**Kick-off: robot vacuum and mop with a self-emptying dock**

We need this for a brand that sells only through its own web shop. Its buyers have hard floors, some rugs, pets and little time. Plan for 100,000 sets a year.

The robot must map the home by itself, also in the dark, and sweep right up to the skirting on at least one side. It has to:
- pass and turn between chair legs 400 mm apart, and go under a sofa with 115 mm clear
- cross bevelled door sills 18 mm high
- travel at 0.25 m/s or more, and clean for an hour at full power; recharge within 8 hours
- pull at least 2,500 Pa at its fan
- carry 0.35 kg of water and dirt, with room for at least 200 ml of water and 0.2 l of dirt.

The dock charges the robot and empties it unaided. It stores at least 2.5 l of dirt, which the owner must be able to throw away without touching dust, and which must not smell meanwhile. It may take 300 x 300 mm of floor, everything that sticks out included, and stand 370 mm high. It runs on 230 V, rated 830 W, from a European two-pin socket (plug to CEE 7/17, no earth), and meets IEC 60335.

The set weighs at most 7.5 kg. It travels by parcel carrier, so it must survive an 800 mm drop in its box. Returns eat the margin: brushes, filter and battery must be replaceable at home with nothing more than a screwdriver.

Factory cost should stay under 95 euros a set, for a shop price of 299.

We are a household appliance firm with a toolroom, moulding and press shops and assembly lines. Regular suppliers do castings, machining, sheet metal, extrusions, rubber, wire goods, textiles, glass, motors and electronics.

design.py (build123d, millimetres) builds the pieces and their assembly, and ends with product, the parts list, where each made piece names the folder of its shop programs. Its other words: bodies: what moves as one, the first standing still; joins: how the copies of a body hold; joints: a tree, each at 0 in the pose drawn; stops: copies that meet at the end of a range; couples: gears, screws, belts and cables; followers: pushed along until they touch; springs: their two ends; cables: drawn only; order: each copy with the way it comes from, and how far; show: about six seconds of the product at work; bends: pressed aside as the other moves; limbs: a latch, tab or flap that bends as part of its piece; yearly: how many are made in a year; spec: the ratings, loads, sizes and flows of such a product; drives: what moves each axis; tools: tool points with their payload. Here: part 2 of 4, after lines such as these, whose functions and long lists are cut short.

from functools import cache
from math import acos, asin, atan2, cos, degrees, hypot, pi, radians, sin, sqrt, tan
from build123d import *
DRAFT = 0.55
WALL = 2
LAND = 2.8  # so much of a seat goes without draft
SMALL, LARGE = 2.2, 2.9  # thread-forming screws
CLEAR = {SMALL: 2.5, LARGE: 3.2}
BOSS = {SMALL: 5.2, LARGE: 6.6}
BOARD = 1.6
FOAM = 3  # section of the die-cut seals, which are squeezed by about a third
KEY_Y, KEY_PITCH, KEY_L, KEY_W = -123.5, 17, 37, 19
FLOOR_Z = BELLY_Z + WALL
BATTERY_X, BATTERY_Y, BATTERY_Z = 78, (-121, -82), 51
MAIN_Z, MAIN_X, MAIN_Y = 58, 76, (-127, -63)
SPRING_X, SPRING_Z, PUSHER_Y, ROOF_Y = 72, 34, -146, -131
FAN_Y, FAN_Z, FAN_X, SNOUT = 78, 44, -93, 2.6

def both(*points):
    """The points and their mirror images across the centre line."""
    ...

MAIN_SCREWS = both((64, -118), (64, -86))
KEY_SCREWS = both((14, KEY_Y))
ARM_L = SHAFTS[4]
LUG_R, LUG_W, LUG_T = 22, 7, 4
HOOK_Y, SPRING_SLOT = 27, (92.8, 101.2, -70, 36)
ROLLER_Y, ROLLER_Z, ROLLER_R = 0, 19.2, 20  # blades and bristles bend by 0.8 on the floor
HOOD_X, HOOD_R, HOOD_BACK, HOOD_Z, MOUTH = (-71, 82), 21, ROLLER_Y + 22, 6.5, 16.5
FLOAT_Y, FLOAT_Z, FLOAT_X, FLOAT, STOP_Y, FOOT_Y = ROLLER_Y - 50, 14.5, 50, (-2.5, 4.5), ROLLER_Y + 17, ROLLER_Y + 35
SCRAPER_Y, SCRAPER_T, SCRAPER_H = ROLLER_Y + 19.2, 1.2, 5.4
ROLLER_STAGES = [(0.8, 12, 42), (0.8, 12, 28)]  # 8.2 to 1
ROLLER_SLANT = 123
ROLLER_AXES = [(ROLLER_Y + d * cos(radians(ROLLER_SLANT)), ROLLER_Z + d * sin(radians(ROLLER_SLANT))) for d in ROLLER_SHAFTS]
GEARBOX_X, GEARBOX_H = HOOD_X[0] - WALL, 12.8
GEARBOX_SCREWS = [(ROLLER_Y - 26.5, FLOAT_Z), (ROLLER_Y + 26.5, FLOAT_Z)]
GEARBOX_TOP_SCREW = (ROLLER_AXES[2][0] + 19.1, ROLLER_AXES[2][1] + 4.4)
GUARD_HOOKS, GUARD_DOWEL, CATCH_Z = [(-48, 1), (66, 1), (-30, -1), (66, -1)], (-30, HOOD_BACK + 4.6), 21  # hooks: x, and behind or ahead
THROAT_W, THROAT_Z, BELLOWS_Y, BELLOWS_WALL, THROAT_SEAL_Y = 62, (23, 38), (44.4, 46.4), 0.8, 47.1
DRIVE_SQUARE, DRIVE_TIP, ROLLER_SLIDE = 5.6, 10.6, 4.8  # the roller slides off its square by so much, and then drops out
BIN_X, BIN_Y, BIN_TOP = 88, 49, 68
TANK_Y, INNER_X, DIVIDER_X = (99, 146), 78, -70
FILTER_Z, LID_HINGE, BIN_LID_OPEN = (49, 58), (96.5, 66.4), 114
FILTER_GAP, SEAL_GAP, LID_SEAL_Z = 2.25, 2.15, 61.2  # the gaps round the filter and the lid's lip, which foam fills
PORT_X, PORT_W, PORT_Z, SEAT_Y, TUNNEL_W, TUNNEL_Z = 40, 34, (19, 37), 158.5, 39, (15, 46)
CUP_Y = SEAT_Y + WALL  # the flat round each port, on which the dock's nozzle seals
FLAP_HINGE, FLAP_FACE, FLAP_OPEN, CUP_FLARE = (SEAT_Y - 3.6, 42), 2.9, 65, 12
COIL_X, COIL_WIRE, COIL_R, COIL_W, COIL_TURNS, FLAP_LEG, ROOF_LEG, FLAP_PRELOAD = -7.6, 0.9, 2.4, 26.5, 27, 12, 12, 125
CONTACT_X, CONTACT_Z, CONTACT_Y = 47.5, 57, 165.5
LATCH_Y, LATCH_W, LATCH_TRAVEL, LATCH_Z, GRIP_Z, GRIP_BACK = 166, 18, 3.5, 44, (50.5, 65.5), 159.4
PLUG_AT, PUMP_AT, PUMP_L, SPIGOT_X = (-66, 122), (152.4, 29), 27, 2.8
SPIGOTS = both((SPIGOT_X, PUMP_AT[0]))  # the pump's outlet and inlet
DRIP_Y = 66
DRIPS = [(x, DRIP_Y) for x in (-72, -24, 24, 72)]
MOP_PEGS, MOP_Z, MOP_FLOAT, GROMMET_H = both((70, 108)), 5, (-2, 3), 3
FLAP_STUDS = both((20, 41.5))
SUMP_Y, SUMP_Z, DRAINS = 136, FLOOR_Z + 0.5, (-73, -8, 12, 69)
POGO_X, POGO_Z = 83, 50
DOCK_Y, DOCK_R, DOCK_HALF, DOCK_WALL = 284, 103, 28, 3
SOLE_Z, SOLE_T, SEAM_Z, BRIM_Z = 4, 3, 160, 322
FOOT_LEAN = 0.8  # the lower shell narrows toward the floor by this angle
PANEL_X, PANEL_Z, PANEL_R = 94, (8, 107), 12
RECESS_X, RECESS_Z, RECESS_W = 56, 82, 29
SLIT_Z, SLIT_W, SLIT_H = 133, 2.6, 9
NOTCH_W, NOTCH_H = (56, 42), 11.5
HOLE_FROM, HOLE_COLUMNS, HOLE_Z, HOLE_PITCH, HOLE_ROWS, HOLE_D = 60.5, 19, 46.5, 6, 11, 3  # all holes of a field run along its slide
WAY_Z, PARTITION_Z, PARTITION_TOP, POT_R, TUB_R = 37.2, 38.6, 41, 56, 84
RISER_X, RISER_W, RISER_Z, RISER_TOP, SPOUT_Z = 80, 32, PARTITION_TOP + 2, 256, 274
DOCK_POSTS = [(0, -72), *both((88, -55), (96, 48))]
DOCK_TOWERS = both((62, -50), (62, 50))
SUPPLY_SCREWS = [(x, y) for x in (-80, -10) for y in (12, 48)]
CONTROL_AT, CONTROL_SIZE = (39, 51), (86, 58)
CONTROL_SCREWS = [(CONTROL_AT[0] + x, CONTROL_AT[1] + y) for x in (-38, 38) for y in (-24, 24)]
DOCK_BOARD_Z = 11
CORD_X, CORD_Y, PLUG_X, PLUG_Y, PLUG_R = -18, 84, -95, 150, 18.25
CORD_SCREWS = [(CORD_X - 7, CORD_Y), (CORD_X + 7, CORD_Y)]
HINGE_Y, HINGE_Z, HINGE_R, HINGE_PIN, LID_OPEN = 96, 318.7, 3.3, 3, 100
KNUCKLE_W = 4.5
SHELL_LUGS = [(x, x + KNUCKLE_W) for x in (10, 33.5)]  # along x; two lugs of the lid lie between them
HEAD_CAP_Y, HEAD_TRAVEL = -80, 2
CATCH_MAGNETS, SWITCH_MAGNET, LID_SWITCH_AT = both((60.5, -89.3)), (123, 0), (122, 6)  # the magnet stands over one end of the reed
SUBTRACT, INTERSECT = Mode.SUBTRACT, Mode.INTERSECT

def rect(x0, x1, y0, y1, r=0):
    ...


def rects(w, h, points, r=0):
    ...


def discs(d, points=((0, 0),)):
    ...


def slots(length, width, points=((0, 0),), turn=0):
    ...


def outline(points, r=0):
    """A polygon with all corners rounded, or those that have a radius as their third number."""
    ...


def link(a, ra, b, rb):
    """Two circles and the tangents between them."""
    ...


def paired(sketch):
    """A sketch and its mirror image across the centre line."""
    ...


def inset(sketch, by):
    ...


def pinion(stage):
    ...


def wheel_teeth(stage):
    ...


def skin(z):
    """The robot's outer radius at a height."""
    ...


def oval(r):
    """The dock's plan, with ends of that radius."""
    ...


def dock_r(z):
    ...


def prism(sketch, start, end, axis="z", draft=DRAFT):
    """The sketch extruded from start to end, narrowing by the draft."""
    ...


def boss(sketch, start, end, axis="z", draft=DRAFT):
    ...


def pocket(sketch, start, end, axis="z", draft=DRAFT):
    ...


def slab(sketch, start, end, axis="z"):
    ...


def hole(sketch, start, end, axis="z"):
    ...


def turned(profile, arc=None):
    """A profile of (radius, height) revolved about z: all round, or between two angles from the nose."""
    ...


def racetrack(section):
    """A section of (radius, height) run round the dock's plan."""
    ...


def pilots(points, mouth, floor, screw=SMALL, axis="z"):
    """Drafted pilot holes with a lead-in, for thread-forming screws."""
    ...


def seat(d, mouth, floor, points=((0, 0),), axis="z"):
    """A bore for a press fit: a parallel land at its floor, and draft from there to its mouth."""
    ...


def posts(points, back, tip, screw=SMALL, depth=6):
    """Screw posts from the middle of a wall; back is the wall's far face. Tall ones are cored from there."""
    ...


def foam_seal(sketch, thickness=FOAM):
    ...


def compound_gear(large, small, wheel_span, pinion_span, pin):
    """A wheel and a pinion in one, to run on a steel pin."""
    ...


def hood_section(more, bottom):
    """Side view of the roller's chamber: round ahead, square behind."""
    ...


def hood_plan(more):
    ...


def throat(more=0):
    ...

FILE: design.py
def beside_hood(way, out):
    """The y that lies so far outside the frame's rear or front wall."""
    return (HOOD_BACK if way > 0 else ROLLER_Y - HOOD_R) + way * (WALL + 0.15 + out)


def roller_notches():
    return [*prism(rect(HOOD_X[0] - 3, HOOD_X[0] + 0.5, ROLLER_Y - 8.3, ROLLER_Y + 8.3), HOOD_Z - 0.1, ROLLER_Z + 8.3), *prism(rect(HOOD_X[1] - 0.5, HOOD_X[1] + 3, ROLLER_Y - 5.2, ROLLER_Y + 5.2), HOOD_Z - 0.1, ROLLER_Z + 5)]


FOOT_Z = FLOAT_Z + (FLOOR_Z - FLOAT_Z) / cos(radians(FLOAT[0])) - (FOOT_Y - FLOAT_Y) * tan(radians(FLOAT[0]))


def frame_feet():
    """They land on the chassis when the frame has sunk as far as it may."""
    return rects(7, 12, [(x, FOOT_Y - 6) for x in (-58, 54)])


@cache
def make_roller_frame():
    x0, x1 = HOOD_X
    with BuildPart() as p:
        slab(hood_section(WALL, FLOAT_Z), x0 - WALL, x1 + WALL, "x")
        add(prism(hood_plan(WALL), FLOAT_Z, 50), mode=INTERSECT)
        boss(hood_plan(WALL), FLOAT_Z, HOOD_Z)
        for y, z in GEARBOX_SCREWS:
            slab(link((y, z), 2.6, (y + (4 if y < ROLLER_Y else -3.5), z), 2), x0 - WALL, x0 + 8, "x")
        ledges = rects(9, 2.4, [(x, beside_hood(way, 0)) for x, way in GUARD_HOOKS])
        boss(ledges, FLOAT_Z, CATCH_Z)
        boss(ledges + discs(5.8, [GUARD_DOWEL]), FLOAT_Z, HOOD_Z)
        slab(frame_feet(), FOOT_Z, FOOT_Z + 2.5)
        for side in (1, -1):
            slab(rect(side * (FLOAT_X - 5.4), side * (FLOAT_X - 2.3), FLOAT_Y - 2, ROLLER_Y - HOOD_R - 1), FLOAT_Z - 1, FLOAT_Z + 3.5)
            slab(discs(4, [(FLOAT_Y, FLOAT_Z)]), side * (FLOAT_X - 4), side * (FLOAT_X + 3), "x")
        add(prism(hood_section(0, HOOD_Z), x0 - 1, x1 + 1, "x", 0)[0] & prism(hood_plan(0), HOOD_Z, 50)[0], mode=SUBTRACT)
        add(roller_notches(), mode=SUBTRACT)
        hole(throat(), HOOD_BACK - 0.5, HOOD_BACK + 3, "y")
        pocket(discs(2.9, [GUARD_DOWEL]), HOOD_Z, FLOAT_Z - 1.5)
        pilots(GEARBOX_SCREWS, x0 - WALL, x0 + 6.5, axis="x")
    return p.part


@cache
def make_roller_guard():  # it pulls off by hand, with about 20 N
    x0, x1 = HOOD_X
    under, post = HOOD_Z - WALL, rect(x1 + 0.1, x1 + WALL + 2.2, ROLLER_Y - 4.8, ROLLER_Y + 4.8)
    with BuildPart() as p:
        slab(hood_plan(WALL - 0.3) + post + discs(5.8, [GUARD_DOWEL]) + rects(8, 6, [(x, beside_hood(way, 0.05)) for x, way in GUARD_HOOKS]), under, HOOD_Z)
        hole(rect(x0 + 3, x1 - 3, ROLLER_Y - MOUTH, ROLLER_Y + MOUTH, 4), under, HOOD_Z)
        boss(post, HOOD_Z, ROLLER_Z)  # holds the roller's end block up, and the roller on its square
        pocket(rect(x1 - 1, x1 + WALL + 0.55, ROLLER_Y - 6, ROLLER_Y + 6), ROLLER_Z, ROLLER_Z - 5)
        skid = outline([(ROLLER_Y - 22, under), (ROLLER_Y - 10, 0), (ROLLER_Y + 12, 0), (ROLLER_Y + 23, under)])
        for x in (x0 + 0.2, x1 - 2.4):  # the frame rides on these two skids
            add(prism(skid, x, x + 2.2, "x", 0)[0] & prism(rect(x, x + 2.2, ROLLER_Y - 25, ROLLER_Y + 25), under, -1, draft=2)[0])
        slab(outline([(SCRAPER_Y - 2.5, under), (SCRAPER_Y - 1.6, 3), (SCRAPER_Y + 1.7, 3), (SCRAPER_Y + 2.8, under)]), x0 + 1, x1 - 1, "x")
        hole(rect(x0 + 4, x1 - 4, SCRAPER_Y - 0.5, SCRAPER_Y + 0.5), 3, SCRAPER_H)
        boss(discs(2.5, [GUARD_DOWEL]), HOOD_Z, HOOD_Z + LAND, draft=3)
        hook = [(1.4, HOOD_Z), (1.4, CATCH_Z - 0.25), (0.45, CATCH_Z + 0.7), (0.45, CATCH_Z + 1.1), (1.65, CATCH_Z + 3.2), (2.7, CATCH_Z + 3.2), (3.05, HOOD_Z)]
        for x, way in GUARD_HOOKS:
            side = prism(outline([(beside_hood(way, out), z) for out, z in hook]), x - 4, x + 4, "x", 0)[0]
            add(side & prism(rects(8, 12, [(x, beside_hood(way, 0))]), HOOD_Z, CATCH_Z + 4)[0])
    return p.part


@cache
def make_scraper():  # a rubber lip that wipes the floor behind the roller
    with BuildPart() as p:
        extrude(rect(HOOD_X[0] + 4, HOOD_X[1] - 4, 0, SCRAPER_H), SCRAPER_T)
    return p.part


def gearbox_plan(less=0):
    out, middle, motor = ROLLER_AXES
    return link(out, 14.3 - less, middle, 20 - less) + link(middle, 20 - less, motor, 15.5 - less)


def gearbox_ears():
    out, middle, motor = ROLLER_AXES
    return link(GEARBOX_SCREWS[0], 2.9, (ROLLER_Y - 19, 23), 2.9) + link(GEARBOX_SCREWS[1], 2.9, (ROLLER_Y + 12.5, ROLLER_Z), 1.4) + discs(5.8, [GEARBOX_TOP_SCREW])


def motor_holes(pitch):
    y, z = ROLLER_AXES[2]
    return [(y + s * pitch / 2 * sin(radians(ROLLER_SLANT)), z - s * pitch / 2 * cos(radians(ROLLER_SLANT))) for s in (1, -1)]


@cache
def make_roller_gearbox():
    out, middle, motor = ROLLER_AXES
    x, mouth = GEARBOX_X, GEARBOX_X - GEARBOX_H
    with BuildPart() as p:
        boss(gearbox_plan(), x, mouth, "x")
        boss(gearbox_ears(), x, mouth, "x")
        pocket(gearbox_plan(1.8), mouth, x - WALL, "x")
        boss(discs(15.6, [out]), x - 2.6, x + 5.4, "x")
        seat(11.92, x + 5.4, x - 2.6, [out], "x")
        boss(discs(6, [middle]), x - 1, x - 2.8, "x")
        hole(discs(2.96, [middle]), x - 2.8, x, "x")
        hole(discs(10.1, [motor]) + discs(2.8, motor_holes(16)), x, x - WALL, "x")
        pocket(discs(CLEAR[SMALL], GEARBOX_SCREWS), x, mouth, "x", -DRAFT)
        pilots([GEARBOX_TOP_SCREW], mouth, x - 2, axis="x")
    return p.part


@cache
def make_gearbox_cover():
    out, middle, motor = ROLLER_AXES
    x = GEARBOX_X - GEARBOX_H
    with BuildPart() as p:
        slab(gearbox_plan(0.1) + gearbox_ears(), x, x - 1.6, "x")
        slab(discs(6, [middle]), x + 0.6, x - 2.4, "x")
        hole(discs(2.97, [middle]), x + 0.6, x - 1.3, "x")
        boss(discs(3.4, [(out[0] + 3, out[1] - 3.6)]), x, GEARBOX_X - 8.2, "x")  # keeps the output gear in its bush
        hole(discs(CLEAR[SMALL], GEARBOX_SCREWS + [GEARBOX_TOP_SCREW]), x, x - 1.6, "x")
    return p.part


@cache
def make_roller_pinion():
    with BuildPart() as p:
        slab(pinion(ROLLER_STAGES[0]), 8.3, 12.2)
        hole(discs(2.26), 8.3, 12.2)
    return p.part


@cache
def make_roller_idler():
    return compound_gear(*ROLLER_STAGES, (8.5, 12), (3, 8.5), 3)


@cache
def make_roller_gear():  # its square drives the roller
    with BuildPart() as p:
        slab(wheel_teeth(ROLLER_STAGES[1]), 2.8, 8)
        hole(discs(16.4) - discs(8), 8, 5)
        boss(discs(7.96), 3, -5.7)
        boss(rects(DRIVE_SQUARE, DRIVE_SQUARE, [(0, 0)]), -5.7, -DRIVE_TIP)
        chamfer(p.edges().group_by(Axis.Z)[0], 0.3)
        pocket(discs(2.8), 8, 1.5 - DRIVE_TIP)
    return p.part


CORE_X, CORE_L, CORE_D, VANE_T = GEARBOX_X + 6.1 + WALL, 139.5, 20, 1.5


def roller_section():
    """Extruded core: a tube with four grooves for blades and bristles."""
    with BuildSketch() as s:
        Circle(CORE_D / 2 - 2)
        with PolarLocations(CORE_D / 2 - 1, 4):
            Rectangle(5, VANE_T + 3)
        with PolarLocations(CORE_D / 2, 4):
            Rectangle(3.2, VANE_T + 0.1, mode=SUBTRACT)
        Circle(6, mode=SUBTRACT)
    return s.sketch


@cache
def make_roller_core():
    with BuildPart() as p:
        extrude(roller_section(), CORE_L)
    return p.part


@cache
def make_roller_vane():  # a rubber blade or a strip of bristles
    with BuildPart() as p:
        extrude(rect(0, CORE_L, CORE_D / 2 - 1.6, ROLLER_R), VANE_T)
    return p.part


def roller_cap():
    return turned([(0, -WALL), (12, -WALL), (12, 0), (5.98, 0), (5.89, 8.4), (5.5, 9), (0, 9)])


@cache
def make_drive_cap():  # the gear's square lies flat on flat in its socket
    socket = rects(DRIVE_SQUARE + 0.15, DRIVE_SQUARE + 0.15, [(0, 0)])
    with BuildPart() as p:
        add(roller_cap())
        pocket(socket, -WALL, GEARBOX_X + DRIVE_TIP - CORE_X + 1)
        pocket(socket, 0.3 - WALL, -WALL, draft=-45)
    return p.part


@cache
def make_idle_cap():
    with BuildPart() as p:
        add(roller_cap())
        pocket(discs(8), 9, 6)
        hole(discs(3.95), -WALL, 4.6)
    return p.part


@cache
def make_end_block():  # the roller's plain bearing
    start = CORE_X + CORE_L + WALL + 0.2 - HOOD_X[1]
    with BuildPart() as p:
        slab(rect(-4.9, 4.9, -5, 5, 0.8), WALL + 0.3, -0.5)
        boss(discs(8), -0.5, start)
        hole(discs(4.2), start, start + 4.8)
    return p.part


FOLD_Y, FOLDS, FOLD_H, RIM = (HOOD_BACK + 3, 42), 3, 3.2, (5.9, 9.9)  # where the bellows is folded, how often and how deep; its flange round the throat


def bellows_form(inside=False):
    """The corrugated duct, filled, or the core that forms its bore."""
    front, back = FOLD_Y
    step = (back - front) / (2 * FOLDS)
    less = BELLOWS_WALL * hypot(step, FOLD_H) / step if inside else 0
    rows = [(HOOD_BACK - 1, 0), *[(front + k * step, k % 2 * FOLD_H) for k in range(2 * FOLDS + 1)], (BELLOWS_Y[1], 0)]
    return loft([Plane.XZ.offset(-y) * throat(more - less) for y, more in rows], ruled=True, mode=Mode.PRIVATE).solid()


@cache
def make_throat_bellows():  # its flange stands in the chassis; its collar is buttoned into the frame, and goes 3 down and 6 up with it
    with BuildPart() as p:
        add(bellows_form())
        boss(throat(0.6), HOOD_BACK - 0.2, HOOD_BACK - 1, "y", 30)
        slab(throat(1.2), HOOD_BACK + WALL, FOLD_Y[0], "y")
        slab(rect(-45, 45, THROAT_Z[0] - RIM[1], THROAT_Z[1] + RIM[1], 2), *BELLOWS_Y, "y")
        slab(throat(RIM[1]) - throat(RIM[0]), BELLOWS_Y[1], THROAT_SEAL_Y, "y")
        add(bellows_form(True), mode=SUBTRACT)
    return p.part


@cache
def make_throat_seal():
    return foam_seal(throat(RIM[1]) - throat(RIM[0]))


@cache
def make_pivot_clip():
    with BuildPart() as p:
        slab(rect(-2, 2, -4.5, 4.5) + link((0, -8), 3.2, (0, -3), 2), 20, 22)
        boss(rect(-2, 2, -4.5, 4.5), 20, FLOAT_Z)
        hole(discs(4.4, [(0, FLOAT_Z)]), -3, 3, "x")
        hole(discs(CLEAR[SMALL], [(0, -8)]), 20, 22)
    return p.part


# Bin and water tank: dust chamber ahead, tank behind it, two emptying tunnels through the tank, a dry room at the rear


def tunnels(more=0):
    return paired(rect(PORT_X - TUNNEL_W / 2 - more, PORT_X + TUNNEL_W / 2 + more, TUNNEL_Z[0] - more, TUNNEL_Z[1] + more))


def tunnel_bores():
    return prism(tunnels(), SEAT_Y, TANK_Y[0] - 1, "y")


def pin_notches():
    return prism(rects(TUNNEL_W + 5, 3.3, both((PORT_X, FLAP_HINGE[1]))), SEAT_Y, FLAP_HINGE[0] - 1.65, "y", 0)


def bin_mouth(less=0, r=2):
    return rect(-BIN_X + WALL + less, INNER_X - less, BIN_Y + WALL + less, TANK_Y[0] - less, r)


def filter_plan(less=0, r=2):
    return rect(DIVIDER_X + less, INNER_X - less, BIN_Y + WALL + less, TANK_Y[0] - less, r)


def water_ways(more=0):
    """Under the bin: two links between the tank's three parts, a spur to the pump, and its feed to the rail of drips."""
    outlet, inlet = SPIGOTS
    links = [link((a, SUMP_Y), 2.5 + more, (b, SUMP_Y), 2.5 + more) for a, b in (DRAINS[:2], DRAINS[2:])]
    runs = [((DRAINS[1], SUMP_Y), inlet), (outlet, (outlet[0], DRIP_Y)), (DRIPS[0], DRIPS[-1])]
    return Sketch() + links + [link(a, 1.2 + more, b, 1.2 + more) for a, b in runs]


def sump_plan(more=0):
    return water_ways(1.7 + more) + rect(DRAINS[1] - 4 - more, DRAINS[2] + more, SUMP_Y - 4.2 - more, PUMP_AT[0] + 3.5 + more, 2)


def bin_inlet():
    return throat(0.5) + discs(2.4, FLAP_STUDS) + rects(5.94, 15.94, [(POGO_X, POGO_Z)])


LATCH_SEAT = LATCH_Z - 14.5


@cache
def make_bin():
    floor = FLOOR_Z + WALL
    (front, back), pump = TANK_Y, PUMP_AT[0]
    with BuildPart() as p:
        boss(rect(-BIN_X, BIN_X, BIN_Y, back, 2), FLOOR_Z, BIN_TOP)
        slab(discs(2 * (skin(floor) - WALL - 0.3)) & rect(-BIN_X + 2, BIN_X - 2, back - 3, 180), FLOOR_Z, floor)
        pocket(rect(-BIN_X + WALL, INNER_X, front + 1.6, back - WALL, 2), BIN_TOP, floor)
        pocket(filter_plan(), BIN_TOP, floor)
        pocket(rect(-BIN_X + WALL, DIVIDER_X - 1.6, BIN_Y + WALL, front, 2), BIN_TOP, floor)  # clean air goes down this shaft to the fan
        pocket(rect(INNER_X + 1.6, BIN_X - WALL, BIN_Y + WALL, back + 1), BIN_TOP, floor)  # wire way
        pocket(rect(DIVIDER_X - 4, DIVIDER_X + 2.5, BIN_Y + WALL, front), BIN_TOP, FILTER_Z[1])
        pocket(rect(-BIN_X + WALL, BIN_X - WALL, BIN_Y - 1, front), BIN_TOP, LID_HINGE[1] - 1)
        pocket(rect(-BIN_X + WALL, BIN_X - WALL, LID_HINGE[0] - 2.5, front), BIN_TOP, LID_HINGE[1] - 2)
        hole(rects(6, 3.3, both((BIN_X - 1, LID_HINGE[0]))), BIN_TOP, LID_HINGE[1] - 1.6)
        boss(rects(1.8, 5, [(x, y) for x in (-64, 72) for y in (BIN_Y + 4, front - 2)]), floor, FILTER_Z[0])  # the filter lies on these ribs
        boss(paired(rect(PORT_X - TUNNEL_W / 2 - 2.2, PORT_X + TUNNEL_W / 2 + 2.2, front + 1, SEAT_Y)), FLOOR_Z, TUNNEL_Z[1] + WALL)
        boss(rects(4.6, 7, both((LATCH_W / 2 - 0.1, LATCH_Y + 1.1))), floor, LATCH_Z - LATCH_TRAVEL)  # the latch's guides and stop
        pocket(rect(-LATCH_W / 2 - 0.35, LATCH_W / 2 + 0.35, LATCH_Y - 0.25, LATCH_Y + 3.25), LATCH_Z - LATCH_TRAVEL, floor)
        boss(discs(5.4, [(0, LATCH_Y - 3.6)]), floor, LATCH_SEAT)  # the latch spring's seat and spigot
        slab(discs(3.4, [(0, LATCH_Y - 3.6)]), LATCH_SEAT, LATCH_SEAT + 2)
        boss(discs(15.6, [(0, pump)]) & rect(-10, 10, back - 1, pump + 4.2), floor, PUMP_AT[1] + 14)  # the pump is pressed into this cradle, down to a rib
        seat(11.92, PUMP_AT[1] + 14, PUMP_AT[1], [(0, pump)])
        pocket(discs(11.92, [(0, pump)]), PUMP_AT[1], floor)
        boss(rect(-0.9, 0.9, back - 0.5, pump - 4), floor, PUMP_AT[1])
        add([turned([(0, floor), (1.7, floor), (1.7, floor + 3.4), (1.9, floor + 3.6), (1.55, floor + 6), (0, floor + 6)]).translate((*at, 0)) for at in SPIGOTS])  # barbs for hose of 3 mm bore
        pocket(discs(1.6, SPIGOTS), FLOOR_Z, floor + 6)
        boss(discs(10.4, MOP_PEGS), floor, FLOOR_Z + 13)
        pocket(discs(7.12, MOP_PEGS), FLOOR_Z, FLOOR_Z + GROMMET_H)
        pocket(discs(6.2, MOP_PEGS), FLOOR_Z, FLOOR_Z + 11.2)
        hole(discs(4, [(x, SUMP_Y) for x in DRAINS]), FLOOR_Z, floor)
        hole(sump_plan(0.1), FLOOR_Z, SUMP_Z)  # locates the sump for welding
        add(tunnel_bores() + pin_notches(), mode=SUBTRACT)
        hole(bin_inlet(), BIN_Y - 1, BIN_Y + 2.6, "y")
        hole(discs(30, [(FAN_Y, FAN_Z)]), -BIN_X - 1, -BIN_X + 2.6, "x")
    return p.part


@cache
def make_sump():  # welded under the bin, it closes the water ways
    with BuildPart() as p:
        slab(sump_plan(), SUMP_Z, SUMP_Z - 3)
        hole(water_ways(), SUMP_Z, SUMP_Z - 1.8)
        hole(discs(1, DRIPS), SUMP_Z, SUMP_Z - 3)
    return p.part


@cache
def make_tank_cover():
    top = BIN_TOP + WALL
    with BuildPart() as p:
        slab(discs(2 * (skin(top) - WALL - 0.3)) & rect(-BIN_X + 0.5, BIN_X - 0.5, TANK_Y[0] + 0.2, 180), BIN_TOP, top)
        slab(paired(rect(BIN_X - 2, BIN_X - 0.5, LID_HINGE[0] - 4, TANK_Y[0] + 1)), BIN_TOP, top)  # ears over the lid's pins
        lip = rect(-BIN_X + 2.3, INNER_X - 0.3, TANK_Y[0] + 1.9, TANK_Y[1] - 2.3, 2)
        slab(lip - inset(lip, 1.3), BIN_TOP, BIN_TOP - 2)
        boss(discs(24, [PLUG_AT]), BIN_TOP, BIN_TOP - 3)
        boss(rects(1.5, 6, [(-4, PUMP_AT[0])]), BIN_TOP, PUMP_AT[1] + PUMP_L + 0.2)  # holds the pump down in its seat
        hole(discs(20.6, [PLUG_AT]), top, BIN_TOP - 1)
        hole(discs(14, [PLUG_AT]), top, BIN_TOP - 3)
        hole(rect(-LATCH_W / 2 - 0.3, LATCH_W / 2 + 0.3, LATCH_Y - 0.3, 180), BIN_TOP, top)
    return p.part


@cache
def make_fill_plug():  # its small bore lets air into the tank
    with BuildPart() as p:
        add(turned([(0.65, -1), (0.65, 1.8), (10, 1.8), (10, -1), (7.15, -1), (7.15, -3.2), (7.6, -3.8), (6.6, -6), (5, -6), (5, -1)]))
    return p.part


@cache
def make_bin_lid():
    y, z = LID_HINGE
    with BuildPart() as p:
        slab(rect(-BIN_X + 2.3, BIN_X - 2.3, BIN_Y + 0.5, y), z - 1, z + 1)
        slab(rect(-10, 10, BIN_Y - 2.8, BIN_Y + 3, 1.5), z - 1, z + 1)  # finger tab
        slab(discs(3, [(y, z)]), -BIN_X + 0.6, BIN_X - 0.6, "x")
        boss(bin_mouth(SEAL_GAP, 0.5) - bin_mouth(SEAL_GAP + 1.2, 0.5), z, LID_SEAL_Z - 0.2)
        boss(rects(1.6, 5, [(x, v) for x in (-64, 72) for v in (BIN_Y + 9, y - 6)]), z, FILTER_Z[1] + 0.1)  # these hold the filter down
    return p.part


@cache
def make_bin_lid_seal():
    return foam_seal(bin_mouth(SEAL_GAP - FOAM, FOAM) - bin_mouth(SEAL_GAP, 0.5))


@cache
def make_filter_seal():
    return foam_seal(filter_plan(FILTER_GAP - FOAM, FOAM) - filter_plan(FILTER_GAP, 0.5))


@cache
def make_inlet_flap():
    y = BIN_Y + 2.5
    with BuildPart() as p:
        slab(rect(-THROAT_W / 2 - 3, THROAT_W / 2 + 3, THROAT_Z[0] - 3, FLAP_STUDS[0][1] + 3, 2), y, y + 0.8, "y")
        slab(discs(2.7, FLAP_STUDS), y, BIN_Y + 0.25, "y")
        boss(discs(3.2, FLAP_STUDS), BIN_Y + 0.25, BIN_Y - 0.95, "y", 22)  # heads, pulled through the bin's wall
    return p.part


def port(more=0, at=(PORT_X, -PORT_X)):
    return rects(PORT_W + 2 * more, PORT_Z[1] - PORT_Z[0] + 2 * more, [(x, sum(PORT_Z) / 2) for x in at], 4 + more)


def fascia_solid(less):
    return turned([(0, 0), (skin(0) - less, 0), (skin(80) - less, 80), (0, 80)])


def cups(less, floor):
    """They are welded over the tunnels' ends; their inner sides flare, to lead the nozzles' shoulders in."""
    half, sections = TUNNEL_W / 2 + 2.2, []
    for y in (floor, 175):
        by, flare = less + (175 - y) * tan(radians(DRAFT)), (y - SEAT_Y) * tan(radians(CUP_FLARE))
        sections.append(Plane.XZ.offset(-y) * rect(PORT_X - half + by - flare, PORT_X + half - by, FLOOR_Z + WALL + 0.05 + by, TUNNEL_Z[1] + WALL - by))
    cup = loft(sections, ruled=True, mode=Mode.PRIVATE).solid()
    return [cup, cup.mirror(Plane.YZ)]


def contact_pads(more=0):
    return rects(9.4 + 2 * more, 13.4 + 2 * more, both((CONTACT_X, CONTACT_Z)), 1 + more)


def contact_slots():
    return rects(8.4, 1.4, both((CONTACT_X, CONTACT_Z - 5.7), (CONTACT_X, CONTACT_Z + 5.7)))


def latch_window(more=0):
    return rect(-LATCH_W / 2 - 0.3 - more, LATCH_W / 2 + 0.3 + more, GRIP_Z[0] - LATCH_TRAVEL - more, GRIP_Z[1] + more)


@cache
def make_bin_fascia():
    with BuildPart() as p:
        slab(rect(-BIN_X, BIN_X, FLOOR_Z + 0.3, BIN_TOP + 2.4, 1), 140, 176, "y")
        add(fascia_solid(0), mode=INTERSECT)
        add(fascia_solid(WALL), mode=SUBTRACT)
        add([s & fascia_solid(1) for s in cups(0, SEAT_Y)])  # their inner faces carry the flaps' seals
        add([s & fascia_solid(1) for s in prism(latch_window(2) - rect(-LATCH_W / 2 - 0.3, LATCH_W / 2 + 0.3, 0, 80), 175, GRIP_BACK, "y")])  # the sides of the finger pocket
        lugs = both((PORT_X - TUNNEL_W / 2 - 1, FLAP_HINGE[1]), (PORT_X + TUNNEL_W / 2 + 1, FLAP_HINGE[1]))
        slab(rects(1.7, 3, lugs), SEAT_Y, FLAP_HINGE[0] + 1.65, "y")  # these shut the flaps' pins in
        add([s & fascia_solid(1) for s in prism(contact_pads(1.8), 175, CONTACT_Y - 1.8, "y")])
        slab(contact_pads(-0.1), CONTACT_Y - 1.5, CONTACT_Y, "y")
        pocket(contact_pads(), CONTACT_Y, 176, "y", -DRAFT)
        add(cups(1.8, CUP_Y), mode=SUBTRACT)
        hole(port(0.2), CUP_Y, SEAT_Y, "y")
        hole(contact_slots(), 160, 170, "y")
        hole(latch_window(), 168, 176, "y")
    return p.part


@cache
def make_flap_seal():
    return foam_seal(port(2.1, [0]) - port(0.2, [0]), 1)


def leg_groove():
    """A rebate in which the spring's leg lies."""
    return prism(outline([(-0.2, -3.1), (2.1, -3.1), (-0.2, -FLAP_LEG)]), COIL_X - 0.5, TUNNEL_W / 2, "x", 0)

@cache
def make_flap():
    reach = TUNNEL_W / 2
    with BuildPart() as p:
        slab(rect(0.7 - reach, reach - 0.7, TUNNEL_Z[0] + 1 - FLAP_HINGE[1], -3.1, 2) + rect(0.7 - reach, COIL_X - 0.6, -6, 0), -0.2, FLAP_FACE, "y")
        slab(discs(3), -reach - 1.8, reach + 1.8, "x")
        add(leg_groove(), mode=SUBTRACT)
    return p.part


@cache
def make_flap_spring():  # torsion spring, as it sits on the open flap; it shuts it with 33 N mm against the 27 of the robot's suction, and gives 50 when open
    r = COIL_WIRE / 2
    with BuildPart() as p:
        slab(discs(2 * (COIL_R + r)) - discs(2 * (COIL_R - r)), 0, COIL_W, "x")
        for x, (root, tip) in zip((r, COIL_W - r), spring_legs()):
            way = Vector(0, tip[0] - root[0], tip[1] - root[1])
            add(Solid.make_cylinder(r - 0.01, way.length, Plane((x, *root), z_dir=way)))
    return p.part


def spring_legs():
    """Root and tip of the leg on the flap and of the leg under the tunnel's roof, as (y, z) from the hinge."""
    turn = lambda y, z, a: (y * cos(a) - z * sin(a), y * sin(a) + z * cos(a))
    on_flap = -radians(FLAP_OPEN) - atan2(COIL_R + COIL_WIRE / 2 + 0.2, FLAP_LEG)
    on_roof = -atan2(TUNNEL_Z[1] - FLAP_HINGE[1] - COIL_R - COIL_WIRE / 2 - 0.08, ROOF_LEG)
    return [turn(COIL_R, z, on_flap) for z in (0, -FLAP_LEG)], [turn(y, COIL_R, on_roof) for y in (0, -ROOF_LEG)]


STRIP_T, STRIP_BEND, STRIP_LEG, STRIP_W = 0.4, 0.8, 7, 8
STRIP_HALF = 5.4  # its legs pass through two slots, where they are sealed in


@cache
def make_charging_strip():
    half = STRIP_HALF
    with BuildPart() as p:
        with BuildSketch():
            add(rect(-half - STRIP_T, half + STRIP_T, -2 * STRIP_LEG, STRIP_T, STRIP_BEND + STRIP_T))
            add(rect(-half, half, -2 * STRIP_LEG, 0, STRIP_BEND), mode=SUBTRACT)
            add(rect(-10, 10, -20, -STRIP_LEG), mode=SUBTRACT)
        extrude(amount=STRIP_W / 2, both=True)
    return p.part


@cache
def make_latch():  # it is also the bin's handle: a finger presses its floor down and pulls on its lip
    y, half, floor, (lip, roof) = LATCH_Y, LATCH_W / 2, LATCH_Z + 2.5, GRIP_Z
    tail = [(y, LATCH_Z), (y, LATCH_Z - 14), (y + 3, LATCH_Z - 14), (y + 3, LATCH_Z)]
    grip = [(y + 4.6, LATCH_Z), (y + 4.6, lip), (y + 2.6, lip), (y + 2.4, floor), (GRIP_BACK + 2.2, floor), (GRIP_BACK + 2.2, roof), (y + 3.9, roof)]
    hook = [(y + 3.9, 74), (y + 3.3, 74), (y, 70.6), (y, BIN_TOP), (GRIP_BACK, BIN_TOP), (GRIP_BACK, LATCH_Z)]
    with BuildPart() as p:
        boss(outline(tail + grip + hook), 0, half, "x")
        mirror(about=Plane.YZ)
        slab(discs(3.4, [(0, y - 3.6)]), LATCH_Z + 0.5, LATCH_Z - 2)  # the spring's spigot
    return p.part


def mop_plan():
    return discs(2 * 160) & rect(-112, 112, 54, 170, 12)


@cache
def make_mop_plate():  # it floats on two headed pegs, which pull out of their grommets by hand
    under, shoulder, head = MOP_Z - WALL, FLOOR_Z - MOP_FLOAT[1], FLOOR_Z + GROMMET_H - MOP_FLOAT[0]
    peg = [(0, MOP_Z), (4.05, MOP_Z), (4.05, MOP_Z + 1), (3.5, MOP_Z + 1.2), (3.4, shoulder), (2.1, shoulder), (2.1, head), (2.6, head), (2.6, head + 0.6), (1.6, head + 2.6), (0, head + 2.6)]
    with BuildPart() as p:
        slab(mop_plan(), under, MOP_Z)
        add([turned(peg).translate((*at, 0)) for at in MOP_PEGS])
        pocket(discs(3.6, MOP_PEGS), under, shoulder - 1.6)
        slab(rects(180, 1.6, [(0, y) for y in (58, 86, 122)]) + discs(9, DRIPS), MOP_Z, MOP_Z + 1.3)
        hole(discs(6, DRIPS), under, MOP_Z + 1.3)
        hole(slots(204, 3, [(0, DRIP_Y)]), under, under + 0.7)  # spreads the water across the cloth's leading edge
    return p.part


@cache
def make_mop_cloth():
    with BuildPart() as p:
        extrude(mop_plan(), MOP_Z - WALL)
    return p.part


def plain_ring(outer, inner, thickness):
    with BuildPart() as p:
        with BuildSketch():
            Circle(outer / 2)
            Circle(inner / 2, mode=SUBTRACT)
        extrude(amount=thickness)
    return p.part


@cache
def make_mop_grommet():  # guides a peg of the mop plate and holds its head
    return plain_ring(7, 4.5, GROMMET_H)


@cache
def make_fan_gasket():
    return plain_ring(40, 28, 4)


# Dock

WAY_Y, WAY_X, WINDOW = -90.5, (PORT_X - 19.5, PORT_X + 19.5), (30, 14, 27)  # the air ways' flat fronts; width, height and z of the window in each
SUCTION_WAY = [(WAY_X[0], WAY_Y), (WAY_X[1], WAY_Y), (WAY_X[1], -72, 5), (99, -24, 5), (99, 19, 5), (61, 19, 5), (61, -12, 5), (WAY_X[0], -58, 5)]
BLOW_WAY = [(-WAY_X[0], WAY_Y), (-WAY_X[1], WAY_Y), (-WAY_X[1], -8, 5), (-WAY_X[0], -8, 5)]
BLOW_HOLE = (-38, -24)
WIRE_NOTCHES = {"panel": (106, -47), "lid": (60, 84), "fan": (-52, 86)}  # in the partition's edge: the leads are plugged on the board first, and laid in sideways
CONNECTOR_R, CONNECTOR_Z, CONNECTOR_H, CONNECTOR_L = 66.5, 152, 7.6, 18  # two connectors stand in the tops of the left webs, in reach when the lower shell is on
WEB_TURN = degrees(atan2(DOCK_TOWERS[2][1], DOCK_TOWERS[2][0]))
CONNECTORS = {name: (width, Rot(0, 0, way * WEB_TURN) * Pos(CONNECTOR_R, 0)) for name, width, way in (("panel", 10, -1), ("lid", 7, 1))}


def air_ways(less=0):
    ways = [outline(SUCTION_WAY), outline(BLOW_WAY)]
    return Sketch() + [inset(way, less) if less else way for way in ways]


NOSE_W, NOSE_H, NOSE_Z = PORT_W - 2, PORT_Z[1] - PORT_Z[0] - 2, sum(PORT_Z) / 2
NOZZLE_SCREWS = [(side * PORT_X, NOSE_Z + way * 16) for side in (1, -1) for way in (1, -1)]


def nozzle_section(more=0):
    return rects(NOSE_W + 2 * more, NOSE_H + 2 * more, [(0, NOSE_Z)], 3 + more)


def nozzle_flange(x=0):
    return rects(42, 25, [(x, NOSE_Z)], 6) + slots(38, 7, [(x, NOSE_Z)], 90)


def way_windows(more=0, at=(PORT_X, -PORT_X)):
    w, h, z = WINDOW
    return rects(w + 2 * more, h + 2 * more, [(x, z) for x in at], 2 + more)


def nozzle_tail(more=0, at=(0,)):
    """The end that passes through the panel."""
    return rects(38 + 2 * more, 20 + 2 * more, [(x, WINDOW[2]) for x in at], 5 + more)


def dock_body(less):
    return prism(oval(DOCK_R - less), SEAM_Z, 0, draft=FOOT_LEAN)[0]


def sole_ribs():
    along = [rect(-106, 58, 23.1, 24.9), rect(-95, CORD_X - 8, 61.1, 62.9), rect(CORD_X + 8, 95, 61.1, 62.9)]
    across = [rect(-68.9, -67.1, -70, 80), rect(-0.9, 0.9, -62, 90), rect(-106.9, -105.1, -45, 45), rect(105.1, 106.9, -45, 45)]
    return Sketch() + along + across


@cache
def make_dock_sole():
    r, under = dock_r(SOLE_Z), SOLE_Z - SOLE_T
    with BuildPart() as p:
        slab(oval(r), under, SOLE_Z)
        slab(oval(r - DOCK_WALL - 0.3) - oval(r - DOCK_WALL - 2) - rect(-110, 110, -110, -55) - rect(CORD_X - 5, CORD_X + 5, 0, 110), SOLE_Z, SOLE_Z + 3)
        boss(air_ways(), SOLE_Z - 1, WAY_Z)
        pocket(air_ways(1.9), WAY_Z, SOLE_Z)
        hole(way_windows(), WAY_Y - 1, WAY_Y + 3, "y")
        boss(sole_ribs(), SOLE_Z - 1, SOLE_Z + 4)
        posts(DOCK_POSTS, under, PARTITION_Z, LARGE, 8.5)
        posts(SUPPLY_SCREWS + CONTROL_SCREWS, under, DOCK_BOARD_Z)
        posts(CORD_SCREWS, under, SOLE_Z + 5)
        boss(rect(CORD_X - 5, CORD_X + 5, CORD_Y - 1.2, CORD_Y + 1.2), SOLE_Z - 1, SOLE_Z + 1.4)  # bed of the cord grip
    return p.part


@cache
def make_way_gasket():  # between the air ways' walls and the partition
    return foam_seal(air_ways(-0.5) + rect(-23, 23, -84, -80) - air_ways(2.8), 2)


@cache
def make_cord_clamp():
    with BuildPart() as p:
        slab(slots(21, 7), 0, WALL)
        slab(rect(-3.5, 3.5, -1, 1), 0, -0.4)  # squeezes the cord by a fifth
        hole(discs(CLEAR[SMALL], both((7, 0))), 0, WALL)
    return p.part


def pot_notches():
    return prism(rects(16, 50, both((POT_R - 2, 0))), SEAM_Z, 70)


@cache
def make_partition():  # roof of the air ways, and the fan's pot
    top = PARTITION_TOP
    with BuildPart() as p:
        slab(oval(dock_r(PARTITION_Z) - 5.2), PARTITION_Z, top)
        boss(discs(2 * POT_R + 7), top - 1, SEAM_Z - 1)
        for x, y in DOCK_TOWERS:  # webs between the pot and the towers
            boss(link((x * 0.7, y * 0.7), 2, (x, y), 2), top - 1, SEAM_Z - 1 if x > 0 else top + 80)
        for width, at in CONNECTORS.values():
            pocket(at * rects(width + 0.4, 6, [(0, 0)]), SEAM_Z - 1, CONNECTOR_Z)
        pocket(discs(2 * POT_R + 2.3), SEAM_Z - 1, top)
        add(pot_notches(), mode=SUBTRACT)
        boss(discs(40.4), top - 1, top + 8)
        pocket(discs(36.2), top + 8, top)
        boss(rects(RISER_W + 4.6, RISER_W + 4.6, [(RISER_X, 0)], 6), top - 1, top + 12)
        pocket(rects(RISER_W + 0.5, RISER_W + 0.5, [(RISER_X, 0)], 4), top + 12, top)
        hole(rects(RISER_W - 5, RISER_W - 5, [(RISER_X, 0)], 1.5), PARTITION_Z, top)
        boss(discs(15.6, DOCK_TOWERS), top - 1, SEAM_Z - 10)
        boss(discs(BOSS[LARGE] + 0.2, DOCK_TOWERS), SEAM_Z - 11, SEAM_Z)
        pocket(discs(12, DOCK_TOWERS), PARTITION_Z, SEAM_Z - 12)
        pilots(DOCK_TOWERS, SEAM_Z, SEAM_Z - 9, LARGE)
        boss(rects(14, 2, both((108, -36), (108, 36))), top - 1, top + 20)  # the sound pads stand between these
        notches = [link((x, y), 4.5, (x * 1.15, y * 1.15), 4.5) for x, y in WIRE_NOTCHES.values()]
        hole(discs(22, [BLOW_HOLE]) + notches + discs(CLEAR[LARGE], DOCK_POSTS), PARTITION_Z, top)
    return p.part


def panel_outline(more=0):
    return rect(-PANEL_X - more, PANEL_X + more, PANEL_Z[0] - more, PANEL_Z[1] + more, PANEL_R + more)


def dock_vents():
    """(y, z) of each hole in the lower shell's sides."""
    step = (180 - 2 * HOLE_FROM) / (HOLE_COLUMNS - 1)
    columns = [-dock_r(HOLE_Z) * cos(radians(HOLE_FROM + k * step)) for k in range(HOLE_COLUMNS)]
    return [(y, HOLE_Z + (row + k % 2 / 2) * HOLE_PITCH) for k, y in enumerate(columns) for row in range(HOLE_ROWS - k % 2)]


def slit(more=0, z=SLIT_Z):
    return slots(SLIT_H + 2 * more, SLIT_W + 2 * more, [(0, z)], 90)


def cord_notch():
    return prism(rect(CORD_X - 3.6, CORD_X + 3.6, 95, 106), SOLE_Z - 0.1, SOLE_Z + 6)


@cache
def make_lower_shell():
    r0, r1, lip = dock_r(SOLE_Z), DOCK_R, SEAM_Z + 2.5
    with BuildPart() as p:
        add(racetrack(outline([(r0 - DOCK_WALL, SOLE_Z), (r0, SOLE_Z), (r1, SEAM_Z - 0.4), (r1 - 1.3, SEAM_Z - 0.4), (r1 - 1.35, lip), (r1 - DOCK_WALL + (lip - SEAM_Z) * tan(radians(FOOT_LEAN)), lip)])))
        hole(panel_outline(), -110, -60, "y")
        hole(slit(), -110, -95, "y")
        add(cord_notch(), mode=SUBTRACT)
        vents = discs(HOLE_D, dock_vents())
        add([s for side in (1, -1) for s in prism(vents, side * 135, side * 105, "x", 0)], mode=SUBTRACT)
    return p.part


def recesses(more=0):
    """The two sloping pockets of the panel, with the beacons at their deep ends."""
    z0, z1 = RECESS_Z - RECESS_W / 2, RECESS_Z + RECESS_W / 2
    slope = prism(outline([(-110, z0 - 5), (-96 + more, z0 - 5), (-96 + more, z0), (-86 + more, z1 - 9), (-86 + more, z1 + 5), (-110, z1 + 5)]), -100, 100, "x", 0)[0]
    return [s & slope for s in prism(rects(RECESS_W + 2 * more, RECESS_W + 2 * more, both((RECESS_X, RECESS_Z)), 5 + more), -104, -80, "y")]


BEACONS = both((RECESS_X, RECESS_Z + 10))
HEADS = both((CONTACT_X, CONTACT_Z))
HEAD_CAP_SCREWS = both((CONTACT_X - 8.5, CONTACT_Z), (CONTACT_X + 8.5, CONTACT_Z))
NOZZLE_Y = -104  # where the nozzles' flanges lie on the panel


@cache
def make_panel():
    with BuildPart() as p:
        add(prism(panel_outline(-0.2), -60, -110, "y", 0)[0] & dock_body(0) - dock_body(DOCK_WALL))
        flange = prism(panel_outline(3), -55, -110, "y", 0)[0] - prism(panel_outline(-2.5), -55, -110, "y", 0)[0]
        add(flange & dock_body(DOCK_WALL) - dock_body(DOCK_WALL + 1.5))
        add([s & dock_body(1) for s in recesses(WALL)])
        add([s - dock_body(1) for s in prism(paired(nozzle_flange(PORT_X)), -90, NOZZLE_Y, "y")])
        add([s & dock_body(1) for s in prism(discs(12.4, HEADS), -104, HEAD_CAP_Y, "y") + prism(discs(5.8, HEAD_CAP_SCREWS), -104, HEAD_CAP_Y, "y")])
        add(recesses(), mode=SUBTRACT)
        pocket(nozzle_tail(0.3, (PORT_X, -PORT_X)), NOZZLE_Y, -88, "y")
        pilots(NOZZLE_SCREWS, NOZZLE_Y, NOZZLE_Y + 5.3, axis="y")
        pocket(discs(8.9, HEADS), HEAD_CAP_Y, HEAD_CAP_Y - 16, "y")
        hole(discs(5.3, HEADS), -90, -105, "y")
        pilots(HEAD_CAP_SCREWS, HEAD_CAP_Y, HEAD_CAP_Y - 14, axis="y")
        hole(discs(5.1, BEACONS), -83, -88, "y")
    return p.part


@cache
def make_light_guide():
    with BuildPart() as p:
        slab(slit(-0.1, 0), 0, 0.4 - DOCK_WALL, "y")
        slab(slit(3, 0), 0, 1.5, "y")
        boss(discs(6.4), 1, 6.5, "y")
        hole(discs(3.1), 6.5, 1.5, "y")
    return p.part


LIP_Z, SHOULDER_Y = 29, CUP_Y + 2 - DOCK_Y  # the edge that holds the flap open, and the face that carries the seal
LIP_Y = FLAP_HINGE[0] - DOCK_Y + (FLAP_FACE - (FLAP_HINGE[1] - LIP_Z) * sin(radians(FLAP_OPEN))) / cos(radians(FLAP_OPEN))
NOZZLE_TIP, TIP_Z = LIP_Y - 5, 26  # the tip runs ahead of the lip, and pushes the shut flap far from its hinge
NOZZLE_END, NOSE_WALL, NOSE_TAPER = WAY_Y - 1.8, 1.6, (7, 21)  # the nose narrows by so much a side, over that length


def nose_plan(less=0):
    by, length = NOSE_TAPER
    half = [(NOSE_W / 2 - by - less, NOZZLE_TIP), (NOSE_W / 2 - less, NOZZLE_TIP + length), (NOSE_W / 2 + 1, NOZZLE_TIP + length), (NOSE_W / 2 + 1, SHOULDER_Y + 3)]
    return outline(half + [(-x, y) for x, y in reversed(half)])


def nozzle_bore(more=0):
    nose = prism(nozzle_section(more - NOSE_WALL), SHOULDER_Y + WALL, NOZZLE_TIP, "y")[0] & prism(nose_plan(NOSE_WALL + 0.15 - more), 0, 50, draft=0)[0]
    return [nose, *prism(nozzle_tail(more - WALL), NOZZLE_END, SHOULDER_Y + WALL - more, "y")]


@cache
def make_nozzle():  # its wedge finds the robot's port from 8 to either side, 5 above and 11 below, and draws the tail in line
    low, high = NOSE_Z - NOSE_H / 2, NOSE_Z + NOSE_H / 2
    with BuildPart() as p:
        boss(nozzle_section(), SHOULDER_Y, NOZZLE_TIP, "y")
        add(prism(nose_plan(), 0, 50, draft=0), mode=INTERSECT)
        hole(outline([(NOZZLE_TIP, TIP_Z), (LIP_Y, LIP_Z), (LIP_Y + (high - LIP_Z) / tan(radians(88 - FLAP_OPEN)), high), (NOZZLE_TIP, high)]), -NOSE_W, NOSE_W, "x")
        hole(outline([(NOZZLE_TIP, TIP_Z - 2), (LIP_Y + 18, low), (NOZZLE_TIP, low)]), -NOSE_W, NOSE_W, "x")
        hole(rects(NOSE_W - 6.4, 10, [(0, NOZZLE_TIP + NOSE_TAPER[1] - 5)]) & nose_plan(NOSE_WALL + 0.15), low, high)  # blunts floor and roof
        boss(nozzle_section(FOAM), NOZZLE_Y - WALL, SHOULDER_Y, "y")
        slab(nozzle_flange(), NOZZLE_Y - WALL, NOZZLE_Y, "y")
        boss(nozzle_tail(), NOZZLE_Y, NOZZLE_END, "y")
        add(nozzle_bore(), mode=SUBTRACT)
        hole(discs(CLEAR[SMALL], [(0, z) for _, z in NOZZLE_SCREWS[:2]]), NOZZLE_Y - WALL, NOZZLE_Y, "y")
    return p.part


@cache
def make_duct_seal():  # between a nozzle's tail and its air way
    return foam_seal(rects(38, 19, [(0, WINDOW[2])], 4.5) - way_windows(0, [0]))


@cache
def make_nozzle_seal():
    return foam_seal(nozzle_section(FOAM) - nozzle_section())


HEAD_NOSE, HEAD_TAIL = DOCK_Y + HEAD_CAP_Y - 16 + HEAD_TRAVEL - CONTACT_Y - STRIP_T, 17
HEAD_PROFILE = [(0, -HEAD_NOSE), (1.7, -HEAD_NOSE), (2.5, 0.8 - HEAD_NOSE), (2.5, 0), (4, 0), (4, 1.6), (2.5, 1.6), (2.5, HEAD_TAIL + 1), (0, HEAD_TAIL + 1)]


@cache
def make_charging_head():
    with BuildPart() as p:
        add(turned(HEAD_PROFILE))
    return p.part


@cache
def make_head_cap():
    with BuildPart() as p:
        slab(slots(24, 11), 0, WALL)
        hole(discs(5.3) + discs(CLEAR[SMALL], both((8.5, 0))), 0, WALL)
    return p.part


def finger_notch():
    top, bottom = NOTCH_W
    return outline([(-top / 2 - 3, BRIM_Z + 5), (-bottom / 2, BRIM_Z - NOTCH_H, 7), (bottom / 2, BRIM_Z - NOTCH_H, 7), (top / 2 + 3, BRIM_Z + 5)])


def notch_wall():
    """The wall behind the finger notch."""
    top, bottom = NOTCH_W
    half = [(top / 2 + 3 + DOCK_WALL, BRIM_Z - 1), (top / 2 + DOCK_WALL, BRIM_Z - 4), (bottom / 2 + DOCK_WALL - 1, BRIM_Z - NOTCH_H - DOCK_WALL + 1)]
    return outline(half + [(-x, z) for x, z in reversed(half)])


TUB_Z = SEAM_Z + DOCK_WALL
HINGE_STEP = (92, 312.3)  # y and z of the step that the lid's rear edge swings down onto
SCREEN_H = 15
SCREEN_SEAT_R, SCREEN_RIM = 35, 10
TUB_RIBS, TUB_RIB_T, TUB_RIB_ROOT = 12, 1.9, 0.8


def tub_ribs():
    """The screen's collar, and ribs from it to the wall: they keep the floor on the fan's seal under suction, and carry the bag.."""
    r, side, foot, top, taper = SCREEN_SEAT_R, TUB_RIB_T / 2, TUB_Z - 0.5, TUB_Z + SCREEN_H, tan(radians(DRAFT))
    half = [(side + 1, foot), (side + 1, TUB_Z), (side, TUB_Z, TUB_RIB_ROOT), (side - SCREEN_H * taper, top)]
    outer, rim, lean = r + WALL + 0.2, TUB_Z + SCREEN_RIM, SCREEN_RIM * taper
    with BuildPart() as p:
        with PolarLocations(0, TUB_RIBS):
            slab(outline(half + [(-y, *rest) for y, *rest in reversed(half)]), r, DOCK_HALF + TUB_R + 1, "x")
        add(prism(oval(TUB_R), foot, top), mode=INTERSECT)
        pocket(discs(2 * r + 1) + rects(RISER_W + 2, RISER_W + 2, [(RISER_X, 0)]), foot, top, draft=-DRAFT)
        add(turned([(r, foot), (outer + 1, foot), (outer + 1, TUB_Z), (outer, TUB_Z, TUB_RIB_ROOT), (outer - lean, rim), (r + lean, rim)]))
    return p.part


@cache
def make_tub_shell():  # outer wall and bag tub in one
    r, lean, w = dock_r(BRIM_Z), DOCK_R - dock_r(BRIM_Z), DOCK_WALL
    with BuildPart() as p:
        add(racetrack(outline([(DOCK_R - 1.15, SEAM_Z), (DOCK_R, SEAM_Z), (r, BRIM_Z), (TUB_R + 1, BRIM_Z), (TUB_R, BRIM_Z - 1), (TUB_R - lean, TUB_Z + 2), (TUB_R - lean - 2, TUB_Z), (0, TUB_Z), (0, SEAM_Z),
                               (TUB_R - lean - 1, SEAM_Z), (TUB_R - lean + w, SEAM_Z + 3.4), (TUB_R + w, BRIM_Z - w), (r - w, BRIM_Z - w), (DOCK_R - w, SEAM_Z + 2.6), (DOCK_R - 1.2, SEAM_Z + 2.6)])))
        within = prism(oval(DOCK_R - 1.2), SEAM_Z, BRIM_Z)[0]
        add(prism(notch_wall(), -r - 1, -r + 7.4, "y", 0)[0] & within & prism(rect(-60, 60, -110, -r + 7.4), BRIM_Z, SEAM_Z)[0])
        pocket(finger_notch(), -r - 0.2, -r + 5, "y", 22)
        y, z = HINGE_STEP
        add(prism(rect(-100, 100, y - w, 120), BRIM_Z, z - w)[0] & within)
        pocket(rect(-110, 110, y, 120), BRIM_Z, z)
        lug = outline([(y - 1, z - 1), (HINGE_Y + HINGE_R + 0.1, z - 1), (HINGE_Y + HINGE_R, BRIM_Z, HINGE_R), (y - 1, BRIM_Z)])
        for x0, x1 in SHELL_LUGS:
            for side in (1, -1):
                slab(lug, side * x0, side * x1, "x")
                hole(discs(HINGE_PIN - 0.05, [(HINGE_Y, HINGE_Z)]), side * x0, side * x1, "x")
        slab(discs(8.8, CATCH_MAGNETS), BRIM_Z - 1, BRIM_Z - 4.6)
        hole(discs(6.1, CATCH_MAGNETS), BRIM_Z, BRIM_Z - 3)
        # In the tub's floor: fan inlet, seat of the screen with its ribs, riser, screws
        add(tub_ribs())
        boss(rects(RISER_W + 4.6, RISER_W + 4.6, [(RISER_X, 0)], 6), TUB_Z - 1, TUB_Z + 8)
        pocket(rects(RISER_W + 0.3, RISER_W + 0.3, [(RISER_X, 0)], 4.15), TUB_Z + 8, SEAM_Z)
        hole(discs(38) - rect(-20, 20, -1, 1) - rects(1.6, 40, both((4, 0), (12, 0))), SEAM_Z, TUB_Z)  # keeps fingers from the fan
        hole(discs(CLEAR[LARGE], DOCK_TOWERS), SEAM_Z, TUB_Z)
    return p.part


LID_Z = BRIM_Z + 0.4
GASKET_R, GASKET_Z = (86, 89.5), BRIM_Z + 2.1
LID_MAGNETS = [*CATCH_MAGNETS, SWITCH_MAGNET]
LID_LUG = (SHELL_LUGS[0][1] + 0.3, SHELL_LUGS[1][0] - 0.3)


def lug_notches():  # the shell's lugs pass through them
    return prism(Sketch() + [paired(rect(x0 - 0.3, x1 + 0.5, HINGE_Y + 1.4, DOCK_R)) for x0, x1 in SHELL_LUGS], LID_Z - 1, GASKET_Z - 0.1, draft=0)


@cache
def make_dock_lid():
    r, crown = dock_r(BRIM_Z), LID_Z + 6.4
    with BuildPart() as p:
        with BuildSketch(mode=Mode.PRIVATE) as section:
            with BuildLine():
                Polyline((r - 1.2, LID_Z + 4), (r - 0.1, LID_Z + 3), (r, LID_Z), (r - WALL, LID_Z), (r - WALL - 0.1, GASKET_Z), (GASKET_R[0] - 1, GASKET_Z), (GASKET_R[0] - 1.1, LID_Z + 2.5))
                TangentArc((0, crown - 2.6), (GASKET_R[0] - 1.1, LID_Z + 2.5), tangent=(1, 0))
                Line((0, crown - 2.6), (0, crown))
                TangentArc((0, crown), (r - 1.2, LID_Z + 4), tangent=(1, 0))
            make_face()
        add(racetrack(section.sketch))
        boss(rects(196, 1.9, [(0, -34), (0, 34)]) + rects(1.9, 146, both((56, 0))) + rect(-0.95, 0.95, -79, 79), LID_Z + 4.3, BRIM_Z - 13.5)  # ribs, against the fan's suction
        slab(discs(9.2, LID_MAGNETS), GASKET_Z + 0.5, BRIM_Z + 0.1)
        hole(discs(6.1, LID_MAGNETS), BRIM_Z + 0.1, BRIM_Z + 3.1)
        slab(rect(-LID_LUG[1], LID_LUG[1], GASKET_R[1] + 1, HINGE_Y + 1), GASKET_Z + 0.5, LID_Z + 0.7)  # band between the lugs
        lug = discs(2 * HINGE_R, [(HINGE_Y, HINGE_Z)]) + outline([(HINGE_Y - HINGE_R, HINGE_Z), (HINGE_Y + HINGE_R, HINGE_Z), (HINGE_Y + HINGE_R + 0.4, LID_Z), (HINGE_Y + HINGE_R + 0.4, GASKET_Z + 0.5), (HINGE_Y - HINGE_R - 0.3, GASKET_Z + 0.5)])
        add(lug_notches(), mode=SUBTRACT)
        for side in (1, -1):
            for x in (LID_LUG[0], LID_LUG[1] - KNUCKLE_W):
                slab(lug, side * x, side * (x + KNUCKLE_W), "x")
            hole(discs(HINGE_PIN + 0.2, [(HINGE_Y, HINGE_Z)]), side * LID_LUG[0], side * LID_LUG[1], "x")
    return p.part


@cache
def make_lid_gasket():
    return foam_seal(oval(GASKET_R[1]) - oval(GASKET_R[0]))


@cache
def make_fan_screen():
    with BuildPart() as p:
        add(turned([(32.9, 0), (34.7, 0), (34.6, SCREEN_RIM, 1), (0, SCREEN_RIM), (0, 8), (32.8, 8)]))
        with PolarLocations(0, 12):
            hole(link((11, 0), 1.3, (26, 0), 4.5), 8, SCREEN_RIM)
        with PolarLocations(0, 6, 15):
            boss(rect(0, 33, -0.75, 0.75), 9, SCREEN_H)  # these hold the bag off, so that air comes from all round it
        boss(discs(4), 9, SCREEN_H)
    return p.part


@cache
def make_motor_filter():
    with BuildPart() as p:
        with BuildSketch():
            Circle(32.5)
        extrude(amount=8)
    return p.part


@cache
def make_top_mount():  # seals the fan to the tub
    with BuildPart() as p:
        add(turned([(20, 0), (50.8, 0), (50.8, -10), (POT_R + 1, -10), (POT_R + 1, 4), (23, 4), (23, 9.2), (20, 9.2)]))
    return p.part


@cache
def make_foot_mount():
    with BuildPart() as p:
        add(turned([(6, 0), (18, 0), (18, 13.4), (12.7, 13.4), (12.7, 4.4), (6, 4.4)]))
    return p.part


@cache
def make_sound_pad():
    with BuildPart() as p:
        extrude(rect(-35, 35, 0, 100), 10)
    return p.part


@cache
def make_riser():
    with BuildPart() as p:
        extrude(rects(RISER_W, RISER_W, [(0, 0)], 4) - rects(RISER_W - 3, RISER_W - 3, [(0, 0)], 2.5), RISER_TOP - RISER_Z)
    return p.part


@cache
def make_riser_gasket():
    return foam_seal(rects(RISER_W + 0.2, RISER_W + 0.2, [(0, 0)], 4.1) - rects(RISER_W - 6, RISER_W - 6, [(0, 0)], 1))


COLLAR_X = RISER_X - RISER_W / 2 - 2.6  # the face that the bag's collar lies before
BAG_SEAL_X = COLLAR_X + 1.6


@cache
def make_bag_holder():
    bottom, top, half = RISER_TOP - 12, SPOUT_Z + 20, RISER_W / 2
    with BuildPart() as p:
        boss(rect(COLLAR_X, RISER_X + half + 2.4, -half - 2.4, half + 2.4, 3), bottom, top)
        boss(rect(COLLAR_X - 5.4, COLLAR_X + 2.2, -30, 30), bottom, top)
        pocket(rect(COLLAR_X - 3.4, COLLAR_X + 0.4, -27.8, 27.8), top, bottom + 2)  # the collar slides down these rails
        pocket(rect(COLLAR_X - 7, COLLAR_X - 2, -24, 24), top, bottom + 2)
        pocket(rects(RISER_W + 0.4, RISER_W + 0.4, [(RISER_X, 0)], 4), bottom, RISER_TOP)
        pocket(rects(RISER_W - 1.4, RISER_W - 1.4, [(RISER_X, 0)], 3), RISER_TOP, top - WALL)
        hole(discs(26, [(0, SPOUT_Z)]), COLLAR_X - 1, COLLAR_X + 6, "x")
        hole(discs(34.4, [(0, SPOUT_Z)]), COLLAR_X - 1, BAG_SEAL_X, "x")
    return p.part


@cache
def make_bag_seal():
    return plain_ring(34, 26, FOAM)


# Boards, bare


def main_outline():
    x, (y0, y1) = MAIN_X, MAIN_Y
    return [(-x, y0 + 4), (-x + 4, y0), (x - 4, y0), (x, y0 + 4), (x, y1 - 4), (x - 4, y1), (-x + 4, y1), (-x, y1 - 4)]


def box_outline(w, h, at):
    return [(at[0] + x * w / 2, at[1] + y * h / 2) for x, y in ((-1, -1), (1, -1), (1, 1), (-1, 1))]


KEY_OUTLINE = box_outline(36, 30, (0, KEY_Y))
CONTROL_OUTLINE = box_outline(*CONTROL_SIZE, CONTROL_AT)
BOARD_HOLE = 2.7


def bare_board(points, screws):
    with BuildPart() as p:
        extrude(outline(points) - discs(BOARD_HOLE, screws), BOARD)
    return p.part


@cache
def make_main_board():
    return bare_board(main_outline(), MAIN_SCREWS)


@cache
def make_key_board():
    return bare_board(KEY_OUTLINE, KEY_SCREWS)


@cache
def make_control_board():
    return bare_board(CONTROL_OUTLINE, CONTROL_SCREWS)


# Coil springs, as tubes of their fitted length: wire, outer diameter, active coils, free and fitted length

SPRINGS = {
    "wheel": (0.9, 7, 57, 63, ARM_L + HOOK_Y - LUG_W / 2 + 0.43),  # free length inside the hooks, which reach past the tube into the lug's hole and the post's slot
    "bumper": (0.4, 6, 9, 28, BATTERY_Y[0] - 2 - PUSHER_Y),
    "latch": (0.4, 4.6, 8, 19, LATCH_Z - LATCH_SEAT),
    "mop": (0.45, 9, 3, 12.5, FLOOR_Z - MOP_Z),
    "head": (0.5, 7.6, 6, 18, 16 - HEAD_TRAVEL - 1.6),
}
WHEEL_SPRING_TENSION = 4  # newtons, wound in


@cache
def coil(kind):
    wire, outer, _, _, fitted = SPRINGS[kind]
    return plain_ring(outer, outer - 2 * wire, fitted)


def make_wheel_spring():
    return coil("wheel")


def make_bumper_spring():
    return coil("bumper")
